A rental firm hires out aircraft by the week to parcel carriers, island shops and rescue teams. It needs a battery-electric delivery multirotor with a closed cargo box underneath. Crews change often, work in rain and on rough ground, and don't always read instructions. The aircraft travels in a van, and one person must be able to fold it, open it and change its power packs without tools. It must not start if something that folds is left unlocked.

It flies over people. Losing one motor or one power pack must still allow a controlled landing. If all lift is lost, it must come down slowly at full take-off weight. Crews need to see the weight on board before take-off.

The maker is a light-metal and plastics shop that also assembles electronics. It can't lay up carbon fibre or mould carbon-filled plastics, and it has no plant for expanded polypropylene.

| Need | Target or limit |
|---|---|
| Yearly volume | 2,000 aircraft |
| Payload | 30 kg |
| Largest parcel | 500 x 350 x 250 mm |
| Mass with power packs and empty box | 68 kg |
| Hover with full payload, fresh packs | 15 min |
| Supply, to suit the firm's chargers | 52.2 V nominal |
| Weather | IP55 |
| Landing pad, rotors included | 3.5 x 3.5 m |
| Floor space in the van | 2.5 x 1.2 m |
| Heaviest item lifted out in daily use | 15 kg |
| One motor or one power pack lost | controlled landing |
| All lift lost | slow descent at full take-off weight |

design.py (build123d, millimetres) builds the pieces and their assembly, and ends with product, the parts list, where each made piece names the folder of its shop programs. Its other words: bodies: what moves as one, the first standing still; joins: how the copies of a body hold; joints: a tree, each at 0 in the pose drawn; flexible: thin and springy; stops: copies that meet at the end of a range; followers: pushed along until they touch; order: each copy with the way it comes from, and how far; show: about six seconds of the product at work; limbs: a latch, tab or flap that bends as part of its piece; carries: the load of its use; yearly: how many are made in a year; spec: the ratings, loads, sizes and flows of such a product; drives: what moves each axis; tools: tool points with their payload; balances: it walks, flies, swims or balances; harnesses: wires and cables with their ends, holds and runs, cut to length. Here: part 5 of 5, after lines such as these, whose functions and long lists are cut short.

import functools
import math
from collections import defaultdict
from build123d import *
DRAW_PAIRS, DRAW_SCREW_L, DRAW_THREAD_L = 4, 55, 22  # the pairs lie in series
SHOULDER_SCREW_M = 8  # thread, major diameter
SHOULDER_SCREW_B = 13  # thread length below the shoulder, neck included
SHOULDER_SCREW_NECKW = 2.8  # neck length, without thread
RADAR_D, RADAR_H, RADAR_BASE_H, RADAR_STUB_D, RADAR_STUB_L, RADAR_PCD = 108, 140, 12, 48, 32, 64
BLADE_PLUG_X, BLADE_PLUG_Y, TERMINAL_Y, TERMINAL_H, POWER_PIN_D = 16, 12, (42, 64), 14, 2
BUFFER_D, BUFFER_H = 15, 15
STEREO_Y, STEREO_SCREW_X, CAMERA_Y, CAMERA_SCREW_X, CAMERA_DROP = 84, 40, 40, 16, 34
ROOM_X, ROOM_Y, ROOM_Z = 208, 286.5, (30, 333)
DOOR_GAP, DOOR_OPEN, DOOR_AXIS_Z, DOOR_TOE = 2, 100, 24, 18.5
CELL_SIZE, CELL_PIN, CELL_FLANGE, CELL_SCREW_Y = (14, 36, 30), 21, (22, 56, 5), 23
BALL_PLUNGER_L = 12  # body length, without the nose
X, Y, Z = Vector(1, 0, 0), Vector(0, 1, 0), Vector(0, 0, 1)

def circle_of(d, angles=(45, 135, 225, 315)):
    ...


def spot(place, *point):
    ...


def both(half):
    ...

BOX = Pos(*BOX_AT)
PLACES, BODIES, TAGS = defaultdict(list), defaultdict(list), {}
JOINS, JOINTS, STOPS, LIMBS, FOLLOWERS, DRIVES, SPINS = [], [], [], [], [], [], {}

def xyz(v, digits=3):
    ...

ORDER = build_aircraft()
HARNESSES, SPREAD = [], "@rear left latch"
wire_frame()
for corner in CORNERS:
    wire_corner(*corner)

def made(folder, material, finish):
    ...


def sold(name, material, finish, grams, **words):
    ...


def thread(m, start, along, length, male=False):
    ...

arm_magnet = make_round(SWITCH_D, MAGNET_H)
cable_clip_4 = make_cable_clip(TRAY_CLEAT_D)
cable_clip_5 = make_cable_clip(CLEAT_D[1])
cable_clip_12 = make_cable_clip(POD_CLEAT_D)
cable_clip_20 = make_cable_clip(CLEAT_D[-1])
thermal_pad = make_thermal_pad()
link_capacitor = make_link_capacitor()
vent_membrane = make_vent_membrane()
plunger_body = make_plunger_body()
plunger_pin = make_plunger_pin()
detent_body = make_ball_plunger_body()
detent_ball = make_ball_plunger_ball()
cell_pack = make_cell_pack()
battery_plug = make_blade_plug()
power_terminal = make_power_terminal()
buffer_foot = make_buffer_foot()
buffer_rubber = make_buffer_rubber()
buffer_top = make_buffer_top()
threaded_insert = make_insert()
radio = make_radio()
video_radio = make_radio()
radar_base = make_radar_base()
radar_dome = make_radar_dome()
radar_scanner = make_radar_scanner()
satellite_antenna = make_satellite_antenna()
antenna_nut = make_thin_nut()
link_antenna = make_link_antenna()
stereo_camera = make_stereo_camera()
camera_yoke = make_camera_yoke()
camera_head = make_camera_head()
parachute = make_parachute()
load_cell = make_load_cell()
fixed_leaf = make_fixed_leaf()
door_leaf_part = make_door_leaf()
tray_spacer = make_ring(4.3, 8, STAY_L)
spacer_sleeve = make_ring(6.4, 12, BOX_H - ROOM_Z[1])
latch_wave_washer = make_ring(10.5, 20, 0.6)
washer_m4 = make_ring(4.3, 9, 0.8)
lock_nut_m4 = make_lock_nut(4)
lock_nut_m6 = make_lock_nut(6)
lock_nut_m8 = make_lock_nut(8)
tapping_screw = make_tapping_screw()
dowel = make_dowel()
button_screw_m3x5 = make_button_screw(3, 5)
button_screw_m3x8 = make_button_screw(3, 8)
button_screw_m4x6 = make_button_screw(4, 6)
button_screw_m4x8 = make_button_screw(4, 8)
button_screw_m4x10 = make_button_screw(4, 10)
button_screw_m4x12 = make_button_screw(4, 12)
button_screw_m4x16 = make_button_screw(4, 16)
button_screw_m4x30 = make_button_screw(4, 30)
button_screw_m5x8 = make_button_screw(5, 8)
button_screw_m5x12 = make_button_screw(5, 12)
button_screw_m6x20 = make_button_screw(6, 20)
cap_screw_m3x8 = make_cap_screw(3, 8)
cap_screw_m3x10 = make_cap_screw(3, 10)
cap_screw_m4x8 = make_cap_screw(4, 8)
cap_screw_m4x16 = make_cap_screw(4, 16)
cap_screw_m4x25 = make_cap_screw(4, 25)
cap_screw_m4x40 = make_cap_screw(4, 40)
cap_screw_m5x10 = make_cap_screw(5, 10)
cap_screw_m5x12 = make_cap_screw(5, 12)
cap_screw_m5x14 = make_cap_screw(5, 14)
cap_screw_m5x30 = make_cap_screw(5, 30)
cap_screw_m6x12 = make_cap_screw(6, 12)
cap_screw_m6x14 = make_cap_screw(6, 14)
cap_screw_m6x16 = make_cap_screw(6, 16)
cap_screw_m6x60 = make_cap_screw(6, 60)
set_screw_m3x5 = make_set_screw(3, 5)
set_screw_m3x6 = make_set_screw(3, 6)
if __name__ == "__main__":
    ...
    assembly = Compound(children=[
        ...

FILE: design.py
        *[place * arm_magnet for place in PLACES["Arm magnet"]],  # Arm magnet
        *[place * cable_clip_4 for place in PLACES["Cable clip 4"]],  # Cable clip 4
        *[place * cable_clip_5 for place in PLACES["Cable clip 5"]],  # Cable clip 5
        *[place * cable_clip_12 for place in PLACES["Cable clip 12"]],  # Cable clip 12
        *[place * cable_clip_20 for place in PLACES["Cable clip 20"]],  # Cable clip 20
        *[place * thermal_pad for place in PLACES["Thermal pad"]],  # Thermal pad
        *[place * link_capacitor for place in PLACES["Link capacitor"]],  # Link capacitor
        *[place * vent_membrane for place in PLACES["Vent membrane"]],  # Vent membrane
        *[place * plunger_body for place in PLACES["Plunger body"]],  # Plunger body
        *[place * plunger_pin for place in PLACES["Plunger pin"]],  # Plunger pin
        *[place * detent_body for place in PLACES["Detent body"]],  # Detent body
        *[place * detent_ball for place in PLACES["Detent ball"]],  # Detent ball
        *[place * cell_pack for place in PLACES["Cell pack"]],  # Cell pack
        *[place * battery_plug for place in PLACES["Battery plug"]],  # Battery plug
        *[place * power_terminal for place in PLACES["Power terminal"]],  # Power terminal
        *[place * buffer_foot for place in PLACES["Buffer foot"]],  # Buffer foot
        *[place * buffer_rubber for place in PLACES["Buffer rubber"]],  # Buffer rubber
        *[place * buffer_top for place in PLACES["Buffer top"]],  # Buffer top
        *[place * threaded_insert for place in PLACES["Threaded insert"]],  # Threaded insert
        *[place * radio for place in PLACES["Radio"]],  # Radio
        *[place * video_radio for place in PLACES["Video radio"]],  # Video radio
        *[place * radar_base for place in PLACES["Radar base"]],  # Radar base
        *[place * radar_dome for place in PLACES["Radar dome"]],  # Radar dome
        *[place * radar_scanner for place in PLACES["Radar scanner"]],  # Radar scanner
        *[place * satellite_antenna for place in PLACES["Satellite antenna"]],  # Satellite antenna
        *[place * antenna_nut for place in PLACES["Antenna nut"]],  # Antenna nut
        *[place * link_antenna for place in PLACES["Link antenna"]],  # Link antenna
        *[place * stereo_camera for place in PLACES["Stereo camera"]],  # Stereo camera
        *[place * camera_yoke for place in PLACES["Camera yoke"]],  # Camera yoke
        *[place * camera_head for place in PLACES["Camera head"]],  # Camera head
        *[place * parachute for place in PLACES["Parachute"]],  # Parachute
        *[place * load_cell for place in PLACES["Load cell"]],  # Load cell
        *[place * fixed_leaf for place in PLACES["Fixed leaf"]],  # Fixed leaf
        *[place * door_leaf_part for place in PLACES["Door leaf"]],  # Door leaf
        *[place * tray_spacer for place in PLACES["Tray spacer"]],  # Tray spacer
        *[place * spacer_sleeve for place in PLACES["Spacer sleeve"]],  # Spacer sleeve
        *[place * latch_wave_washer for place in PLACES["Latch wave washer"]],  # Latch wave washer
        *[place * washer_m4 for place in PLACES["Washer M4"]],  # Washer M4
        *[place * lock_nut_m4 for place in PLACES["Lock nut M4"]],  # Lock nut M4
        *[place * lock_nut_m6 for place in PLACES["Lock nut M6"]],  # Lock nut M6
        *[place * lock_nut_m8 for place in PLACES["Lock nut M8"]],  # Lock nut M8
        *[place * tapping_screw for place in PLACES["Tapping screw"]],  # Tapping screw
        *[place * dowel for place in PLACES["Dowel"]],  # Dowel
        *[place * button_screw_m3x5 for place in PLACES["Button screw M3x5"]],  # Button screw M3x5
        *[place * button_screw_m3x8 for place in PLACES["Button screw M3x8"]],  # Button screw M3x8
        *[place * button_screw_m4x6 for place in PLACES["Button screw M4x6"]],  # Button screw M4x6
        *[place * button_screw_m4x8 for place in PLACES["Button screw M4x8"]],  # Button screw M4x8
        *[place * button_screw_m4x10 for place in PLACES["Button screw M4x10"]],  # Button screw M4x10
        *[place * button_screw_m4x12 for place in PLACES["Button screw M4x12"]],  # Button screw M4x12
        *[place * button_screw_m4x16 for place in PLACES["Button screw M4x16"]],  # Button screw M4x16
        *[place * button_screw_m4x30 for place in PLACES["Button screw M4x30"]],  # Button screw M4x30
        *[place * button_screw_m5x8 for place in PLACES["Button screw M5x8"]],  # Button screw M5x8
        *[place * button_screw_m5x12 for place in PLACES["Button screw M5x12"]],  # Button screw M5x12
        *[place * button_screw_m6x20 for place in PLACES["Button screw M6x20"]],  # Button screw M6x20
        *[place * cap_screw_m3x8 for place in PLACES["Cap screw M3x8"]],  # Cap screw M3x8
        *[place * cap_screw_m3x10 for place in PLACES["Cap screw M3x10"]],  # Cap screw M3x10
        *[place * cap_screw_m4x8 for place in PLACES["Cap screw M4x8"]],  # Cap screw M4x8
        *[place * cap_screw_m4x16 for place in PLACES["Cap screw M4x16"]],  # Cap screw M4x16
        *[place * cap_screw_m4x25 for place in PLACES["Cap screw M4x25"]],  # Cap screw M4x25
        *[place * cap_screw_m4x40 for place in PLACES["Cap screw M4x40"]],  # Cap screw M4x40
        *[place * cap_screw_m5x10 for place in PLACES["Cap screw M5x10"]],  # Cap screw M5x10
        *[place * cap_screw_m5x12 for place in PLACES["Cap screw M5x12"]],  # Cap screw M5x12
        *[place * cap_screw_m5x14 for place in PLACES["Cap screw M5x14"]],  # Cap screw M5x14
        *[place * cap_screw_m5x30 for place in PLACES["Cap screw M5x30"]],  # Cap screw M5x30
        *[place * cap_screw_m6x12 for place in PLACES["Cap screw M6x12"]],  # Cap screw M6x12
        *[place * cap_screw_m6x14 for place in PLACES["Cap screw M6x14"]],  # Cap screw M6x14
        *[place * cap_screw_m6x16 for place in PLACES["Cap screw M6x16"]],  # Cap screw M6x16
        *[place * cap_screw_m6x60 for place in PLACES["Cap screw M6x60"]],  # Cap screw M6x60
        *[place * set_screw_m3x5 for place in PLACES["Set screw M3x5"]],  # Set screw M3x5
        *[place * set_screw_m3x6 for place in PLACES["Set screw M3x6"]],  # Set screw M3x6
    ])

product = {
    "name": "Coaxial eight-rotor delivery drone with cargo box",
    "yearly": 2000,
    "pieces": {
        "Side beam right": made("side_beam_right", "aluminium 7075-T6", "black"),
        "Side beam left": made("side_beam_left", "aluminium 7075-T6", "black"),
        "Crossbeam": made("crossbeam", "aluminium 6061-T6", "black"),
        "Front arm clip": made("front_arm_clip", "PA6-GF30", "black plastic"),
        "Rear arm clip": made("rear_arm_clip", "PA6-GF30", "black plastic"),
        "Front fork right": made("front_fork_right", "aluminium 7075-T6", "black"),
        "Front fork left": made("front_fork_left", "aluminium 7075-T6", "black"),
        "Rear fork right": made("rear_fork_right", "aluminium 7075-T6", "black"),
        "Rear fork left": made("rear_fork_left", "aluminium 7075-T6", "black"),
        "Arm socket right": made("arm_socket_right", "aluminium 7075-T6", "black"),
        "Arm socket left": made("arm_socket_left", "aluminium 7075-T6", "black"),
        "Hinge pin": made("hinge_pin", "stainless steel 420", "stainless steel"),
        "Latch lever right": made("latch_lever_right", "stainless steel 420", "blackened steel"),
        "Latch lever left": made("latch_lever_left", "stainless steel 420", "blackened steel"),
        "Latch cradle": made("latch_cradle", "sintered steel", "dark steel"),
        "Latch catch": {**made("latch_catch", "stainless spring steel 301", "stainless steel"), "flexible": True},
        "Latch trunnion": made("latch_trunnion", "stainless steel 420", "stainless steel"),
        "Barrel nut": made("barrel_nut", "stainless steel 420", "stainless steel"),
        "Arm tube": sold("carbon fibre tube 50 x 47, roll-wrapped, cut to 762 and drilled", "carbon fibre", "black", 270),
        "Tube grommet": made("tube_grommet", "TPU", "black rubber"),
        "Pod bracket front right": made("pod_bracket_front_right", "aluminium 6061-T6", "black"),
        "Pod bracket front left": made("pod_bracket_front_left", "aluminium 6061-T6", "black"),
        "Pod bracket rear right": made("pod_bracket_rear_right", "aluminium 6061-T6", "black"),
        "Pod bracket rear left": made("pod_bracket_rear_left", "aluminium 6061-T6", "black"),
        "Motor plate": made("motor_plate", "aluminium 6061-T6", "black"),
        "Pod cover left": made("pod_cover_left", "PC-ABS", "black plastic"),
        "Pod cover right": made("pod_cover_right", "PC-ABS", "black plastic"),
        "Motor base": made("motor_base", "aluminium A380", "aluminium"),
        "Rotor can": made("rotor_can", "mild steel S235", "black paint"),
        "Rotor bell": made("rotor_bell", "aluminium A380", "black paint"),
        "Motor shaft": made("motor_shaft", "stainless steel 420", "stainless steel"),
        "Bearing spacer": made("bearing_spacer", "aluminium 6061-T6", "aluminium"),
        "Bearing cover": made("bearing_cover", "PA6-GF30", "black plastic"),
        "Cooling cover": made("cooling_cover", "PA6-GF30", "black plastic"),
        "Clamp plate": made("clamp_plate", "aluminium 6061-T6", "black"),
        "Clamp yoke": made("clamp_yoke", "aluminium 7075-T6", "black"),
        "Blade ccw": made("blade_ccw", "PPS-GF40", "black plastic"),
        "Blade cw": made("blade_cw", "PPS-GF40", "black plastic"),
        "Controller sink": made("controller_sink", "aluminium A380", "black paint"),
        "Controller lid": made("controller_lid", "PC-ABS V0", "black plastic"),
        "Controller gasket": made("controller_gasket", "foam", "black rubber"),
        "Controller bung": made("controller_bung", "rubber EPDM", "black rubber"),
        "Capacitor saddle": made("capacitor_saddle", "silicone", "grey rubber"),
        "Front lamp lens": made("lamp_lens", "PC", "#ff3b22 plastic"),
        "Rear lamp lens": made("lamp_lens", "PC", "#35e06a plastic"),
        "Controller board": made("controller_board", "FR4", "green plastic"),
        "Bus board": made("bus_board", "FR4", "green plastic"),
        "Flight board": made("flight_board", "FR4", "green plastic"),
        "Flight cover": made("flight_cover", "aluminium A380", "aluminium"),
        "Nose cover": made("nose_cover", "PC-ABS", "#767d84 plastic"),
        "Nose tray": made("nose_tray", "PC-ABS", "#767d84 plastic"),
        "Tail cover": made("tail_cover", "PC-ABS", "#767d84 plastic"),
        "Tail tray": made("tail_tray", "PC-ABS", "#767d84 plastic"),
        "Vent grille": made("vent_grille", "ASA", "black plastic"),
        "Plug boot": made("plug_boot", "TPU", "black rubber"),
        "Radar seal": made("radar_seal", "rubber EPDM", "black rubber"),
        "Battery outlet shell": made("battery_outlet_shell", "PC-ABS V0", "#3a3d42 plastic"),
        "Battery plain shell": made("battery_plain_shell", "PC-ABS V0", "#3a3d42 plastic"),
        "Cell pad": made("cell_pad", "foam", "black rubber"),
        "Battery guide right": made("battery_guide_right", "PA6-GF30", "black plastic"),
        "Battery guide left": made("battery_guide_left", "PA6-GF30", "black plastic"),
        "Landing loop": made("landing_loop", "aluminium 6061-T6", "black"),
        "Leg socket front right": made("leg_socket_front_right", "aluminium A380", "black paint"),
        "Leg socket front left": made("leg_socket_front_left", "aluminium A380", "black paint"),
        "Leg socket rear right": made("leg_socket_rear_right", "aluminium A380", "black paint"),
        "Leg socket rear left": made("leg_socket_rear_left", "aluminium A380", "black paint"),
        "Brace tee": made("brace_tee", "aluminium 6061-T6", "black"),
        "Front brace": made("front_brace", "aluminium 6061-T6", "black"),
        "Rear brace": made("rear_brace", "aluminium 6061-T6", "black"),
        "Skid foot": made("skid_foot", "rubber EPDM", "black rubber"),
        "Radar mast": made("radar_mast", "aluminium 5052-H32", "black"),
        "Radar bracket": made("radar_bracket", "aluminium 6061-T6", "black"),
        "Radar clamp cap": made("radar_clamp_cap", "aluminium 6061-T6", "black"),
        "Cargo box": made("cargo_box", "foam", "#1c1d20 plastic"),
        "Box door": made("box_door", "foam", "#1c1d20 plastic"),
        "Side skin": made("side_skin", "ASA", "#d3122b plastic"),
        "Door skin": made("door_skin", "ASA", "#d3122b plastic"),
        "End skin": made("end_skin", "ASA", "#d3122b plastic"),
        "Box hoop": made("box_hoop", "aluminium 6061-T6", "aluminium"),
        "Floor pad": made("floor_pad", "foam", "#1c1d20 plastic"),
        "Edge pad": made("edge_pad", "foam", "#1c1d20 plastic"),
        "Floor panel": sold("aluminium composite panel 6 mm, 0.5 mm skins on polyethylene, cut to 414 x 521", "aluminium", "aluminium", 1420),
        "Box rail": made("box_rail", "aluminium 6061-T6", "black"),
        "Front hanger": made("front_hanger", "aluminium 5052-H32", "black"),
        "Rear hanger": made("rear_hanger", "aluminium 5052-H32", "black"),
        "Hinge bar": made("hinge_bar", "aluminium 6061-T6", "black"),
        "Latch pan": made("latch_pan", "PA6-GF30", "black plastic"),
        "Latch knob": made("latch_knob", "zinc", "zinc"),
        "Latch tongue": made("latch_tongue", "stainless steel 304", "stainless steel"),
        "Latch keeper": made("latch_keeper", "stainless steel 304", "stainless steel"),
        "Stator core": sold("outrunner motor stator 100 x 33, 36 slots, 48 rpm/V, 52 V, 4 kW peak", "electrical steel", "dark steel", 660),
        "Stator winding": sold("outrunner motor stator 100 x 33, 36 slots, 48 rpm/V, 52 V, 4 kW peak", "copper", "copper", 290),
        "Magnet ring": sold("outrunner motor rotor magnets, 42 poles, N45SH, 106 x 101 x 33", "NdFeB", "nickel", 190),
        "Bearing outer ring": sold("sealed ball bearing 6002-2RS, 15 x 32 x 9, greased for life", "bearing steel", "bright steel", 22),
        "Bearing inner ring": sold("sealed ball bearing 6002-2RS, 15 x 32 x 9, greased for life", "bearing steel", "bright steel", 9),
        "Motor shim": sold("shim washer DIN 988 15 x 21 x 1", "steel", "bright steel", 1.3),
        "Motor circlip": sold("shaft circlip DIN 471 15 x 1, groove 14.3 x 1.1", "spring steel", "blackened steel", 0.7),
        "Hinge circlip": sold("shaft circlip DIN 471 10 x 1, groove 9.6 x 1.1", "spring steel", "blackened steel", 0.4),
        "Hinge bush": sold("flanged composite bush 10 x 12 x 12, flange 18", "steel", "bronze", 4),
        "Draw screw": sold("cap screw M5 x 55, ISO 4762, 12.9, with a nylon locking patch to DIN 267-28", "alloy steel 12.9", "blackened steel", 9.3,
                           threads=[thread(5, (0, 0, DRAW_THREAD_L - DRAW_SCREW_L), -Z, DRAW_THREAD_L, True)]),
        "Draw springs": sold("disc spring stack DIN 6796 M5, 11 x 5.3 x 1.2, four nested pairs in series, greased, 11 free, 6800 N at 10.24 high", "spring steel", "blackened steel", 5.6),
        "Pivot screw": sold("shoulder screw 10 x 25, M8, ISO 7379, 12.9", "alloy steel 12.9", "blackened steel", 29.6,
                            threads=[thread(SHOULDER_SCREW_M, (0, 0, -SHOULDER_SCREW_NECKW), -Z, SHOULDER_SCREW_B - SHOULDER_SCREW_NECKW, True)]),
        "Pivot springs": sold("disc spring stack DIN 2093 B, 20 x 10.2 x 0.8, two in series, 2.7 free, 460 N at 2.25 high", "spring steel", "blackened steel", 2.9),
        "Blade washer": sold("ptfe washer M10, 10.5 x 20 x 1, carbon-filled", "PTFE", "black plastic", 0.5),
        "Arm switch": sold("Hall sensor 6 x 12, 3.3 V, potted, with lead", "PBT", "black plastic", 0.6),
        "Arm magnet": {"bought": "MAGNET 6x3"},
        "Cable clip 4": sold("P-clip for 4 mm cable, M4, nylon", "PA6", "black plastic", 0.8),
        "Cable clip 5": sold("P-clip for 5 mm cable, M4, nylon", "PA6", "black plastic", 0.9),
        "Cable clip 12": sold("P-clip for 12 mm cable, M5, stainless steel with rubber lining", "stainless steel", "black rubber", 5),
        "Cable clip 20": sold("P-clip for 20 mm cable, M5, nylon", "PA6", "black plastic", 2),
        "Thermal pad": sold("thermal pad 60 x 42 x 1.25, 6 W/mK", "silicone", "grey rubber", 7),
        "Link capacitor": sold("electrolytic capacitor 1200 uF 80 V, 18 x 40, 135 C, 15 milliohm, 12 A ripple at 85 C", "aluminium", "aluminium", 15),
        "Vent membrane": sold("self-adhesive vent membrane 52 x 50 x 0.3, on polyester fleece, IP67", "PET", "black plastic", 0.6),
        "Plunger body": sold("index plunger M10x1, pin 5, travel 5, spring return", "zinc steel", "zinc steel", 10, threads=[thread(10, (0, 0, -1), -Z, 16, True)]),
        "Plunger pin": sold("index plunger M10x1, pin 5, travel 5, spring return", "steel", "black", 10),
        "Detent body": sold("ball plunger M5 x 12, slot, steel, 6 to 12 N", "mild steel", "blackened steel", 1.4, threads=[thread(5, (0, 0, 0), -Z, BALL_PLUNGER_L, True)]),
        "Detent ball": sold("ball plunger M5 x 12, slot, steel, 6 to 12 N", "hardened steel", "hardened steel", 0.11),
        "Cell pack": sold("lithium battery pack 14S 52.2 V 38 Ah, with management board, power button, charge lamps, precharge, fuse, protection and thermistors", "lithium cells", "aluminium", 10600),
        "Battery plug": sold("shrouded two-blade battery connector with three signal pins, 100 V 300 A, for boards", "copper", "black plastic", 55),
        "Power terminal": sold("power terminal M6, 250 A, for boards", "brass", "tin", 16, threads=[thread(6, (0, 0, TERMINAL_H), -Z, 12)]),
        "Buffer foot": sold("rubber mount 15 x 15, stud M4 x 10, tapped M4 x 5", "zinc steel", "zinc steel", 2.9, threads=[thread(4, (0, 0, 0), -Z, 10, True)]),
        "Buffer rubber": sold("rubber mount 15 x 15, stud M4 x 10, tapped M4 x 5", "rubber", "black", 2.4, flexible=True),
        "Buffer top": sold("rubber mount 15 x 15, stud M4 x 10, tapped M4 x 5", "zinc steel", "zinc steel", 2.3, threads=[thread(4, (0, 0, BUFFER_H), -Z, 5)]),
        "Threaded insert": {"bought": "INSERT M4x10"},
        "Radio": sold("link radio with satellite receiver, 12 V 8 W, four SMA sockets", "aluminium", "black", 70),
        "Video radio": sold("video link radio with encoder, 12 V 8 W, SMA sockets for two antennas and two cameras", "aluminium", "black", 70),
        "Radar base": sold("rotating phased-array radar with scan motor, 12 V 8 W, IP67", "aluminium", "#3a3d42 plastic", 230, threads=[thread(4, (*p, 0), Z, 10) for p in circle_of(RADAR_PCD)]),
        "Radar dome": sold("rotating phased-array radar with scan motor, 12 V 8 W, IP67", "PC", "#8a9198 plastic", 120),
        "Radar scanner": sold("rotating phased-array radar with scan motor, 12 V 8 W, IP67", "FR4", "green plastic", 150),
        "Satellite antenna": sold("helical RTK antenna, M12x1 stud, with coax lead", "ASA", "#8a9198 plastic", 35, threads=[thread(12, (0, 0, 0), -Z, 10, True)]),
        "Antenna nut": {"bought": "ISO4035 M12x1"},
        "Link antenna": sold("clip-on link antenna 2.4 and 5.8 GHz for 25 mm tube, with coax lead", "ASA", "black plastic", 45),
        "Stereo camera": sold("stereo camera with depth processor and coax video lead, 136 base, 12 V 3 W", "aluminium", "#3a3d42 plastic", 90, threads=[thread(3, (x, 0, 0), Z, 8) for x in both(STEREO_SCREW_X)]),
        "Camera yoke": sold("pilot camera with tilt servo motor and coax video lead, 12 V 4 W", "aluminium", "#3a3d42 plastic", 70, threads=[thread(3, (x, 0, 0), Z, 7.5) for x in both(CAMERA_SCREW_X)]),
        "Camera head": sold("pilot camera with tilt servo motor and coax video lead, 12 V 4 W", "aluminium", "black plastic", 60),
        "Parachute": sold("parachute for 130 kg, with launcher, own battery, own fall and tilt trigger, and 12 V trigger input", "PC-ABS", "#767d84 plastic", 4000),
        "Load cell": sold("load cell 100 kg, flange for two M5, M6 cross hole, 3.3 V amplifier, with lead", "aluminium", "aluminium", 40,
                          threads=[thread(6, (-CELL_SIZE[0] / 2, 0, -CELL_PIN), X, CELL_SIZE[0])]),
        "Fixed leaf": sold("butt hinge 100 x 40 x 1.5, stainless, 4 screws a leaf", "stainless steel", "black", 40),
        "Door leaf": sold("butt hinge 100 x 40 x 1.5, stainless, 4 screws a leaf", "stainless steel", "black", 26),
        "Tray spacer": sold("aluminium spacer 4.3 x 8 x 15", "aluminium", "aluminium", 1.4),
        "Spacer sleeve": sold("aluminium spacer 6.4 x 12 x 27", "aluminium", "aluminium", 6),
        "Latch wave washer": sold("wave washer 10.5 x 20, 1.6 free, 20 N at 0.6 high", "spring steel", "bright steel", 0.4),
        "Washer M4": {"bought": "ISO7089 M4"},
        "Lock nut M4": {"bought": "ISO10511 M4"},
        "Lock nut M6": {"bought": "ISO7040 M6"},
        "Lock nut M8": {"bought": "ISO7040 M8", "finish": "blackened steel"},
        "Tapping screw": {"bought": "TAPPING 2.9x9.5"},
        "Dowel": {"bought": "ISO2338 4x16"},
        "Button screw M3x5": {"bought": "ISO7380 M3x5"},
        "Button screw M3x8": {"bought": "ISO7380 M3x8"},
        "Button screw M4x6": {"bought": "ISO7380 M4x6"},
        "Button screw M4x8": {"bought": "ISO7380 M4x8"},
        "Button screw M4x10": {"bought": "ISO7380 M4x10"},
        "Button screw M4x12": {"bought": "ISO7380 M4x12"},
        "Button screw M4x16": {"bought": "ISO7380 M4x16"},
        "Button screw M4x30": {"bought": "ISO7380 M4x30"},
        "Button screw M5x8": {"bought": "ISO7380 M5x8"},
        "Button screw M5x12": {"bought": "ISO7380 M5x12"},
        "Button screw M6x20": {"bought": "ISO7380 M6x20"},
        "Cap screw M3x8": {"bought": "ISO4762 M3x8"},
        "Cap screw M3x10": {"bought": "ISO4762 M3x10"},
        "Cap screw M4x8": {"bought": "ISO4762 M4x8"},
        "Cap screw M4x16": {"bought": "ISO4762 M4x16"},
        "Cap screw M4x25": {"bought": "ISO4762 M4x25"},
        "Cap screw M4x40": {"bought": "ISO4762 M4x40"},
        "Cap screw M5x10": {"bought": "ISO4762 M5x10"},
        "Cap screw M5x12": {"bought": "ISO4762 M5x12"},
        "Cap screw M5x14": {"bought": "ISO4762 M5x14"},
        "Cap screw M5x30": {"bought": "ISO4762 M5x30"},
        "Cap screw M6x12": {"bought": "ISO4762 M6x12"},
        "Cap screw M6x14": {"bought": "ISO4762 M6x14"},
        "Cap screw M6x16": {"bought": "ISO4762 M6x16"},
        "Cap screw M6x60": {"bought": "ISO4762 M6x60"},
        "Set screw M3x5": {"bought": "ISO4026 M3x5"},
        "Set screw M3x6": {"bought": "ISO4026 M3x6"},
    },
    "bodies": dict(BODIES),
    "joins": JOINS,
    "joints": JOINTS,
    "stops": STOPS,
    "limbs": LIMBS,
    "followers": FOLLOWERS,
    "drives": DRIVES,
    "harnesses": HARNESSES,
    "order": ORDER,
    "balances": True,
    "tools": [{"on": "Cargo box-1", "at": xyz(spot(BOX, 0, 0, ROOM_Z[0])), "payload_kg": 30}],
    "carries": [{"on": ["Box hoop-1", "Box hoop-2"], "newtons": 300}],
    "spec": {"grams": 68000, "volts": 52.2, "ip": 55},
    "show": [{"light": True, "seconds": 0.3},
             {"move": {**{name: 1440 * spin for name, spin in SPINS.items()}, "front radar": 720, "rear radar": 720, "camera": 80}, "seconds": 3.5, "steady": True},
             {"move": {"door knob": 90, "camera": 0}, "seconds": 0.7},
             {"move": {"door": DOOR_OPEN}, "seconds": 1.5}],
}
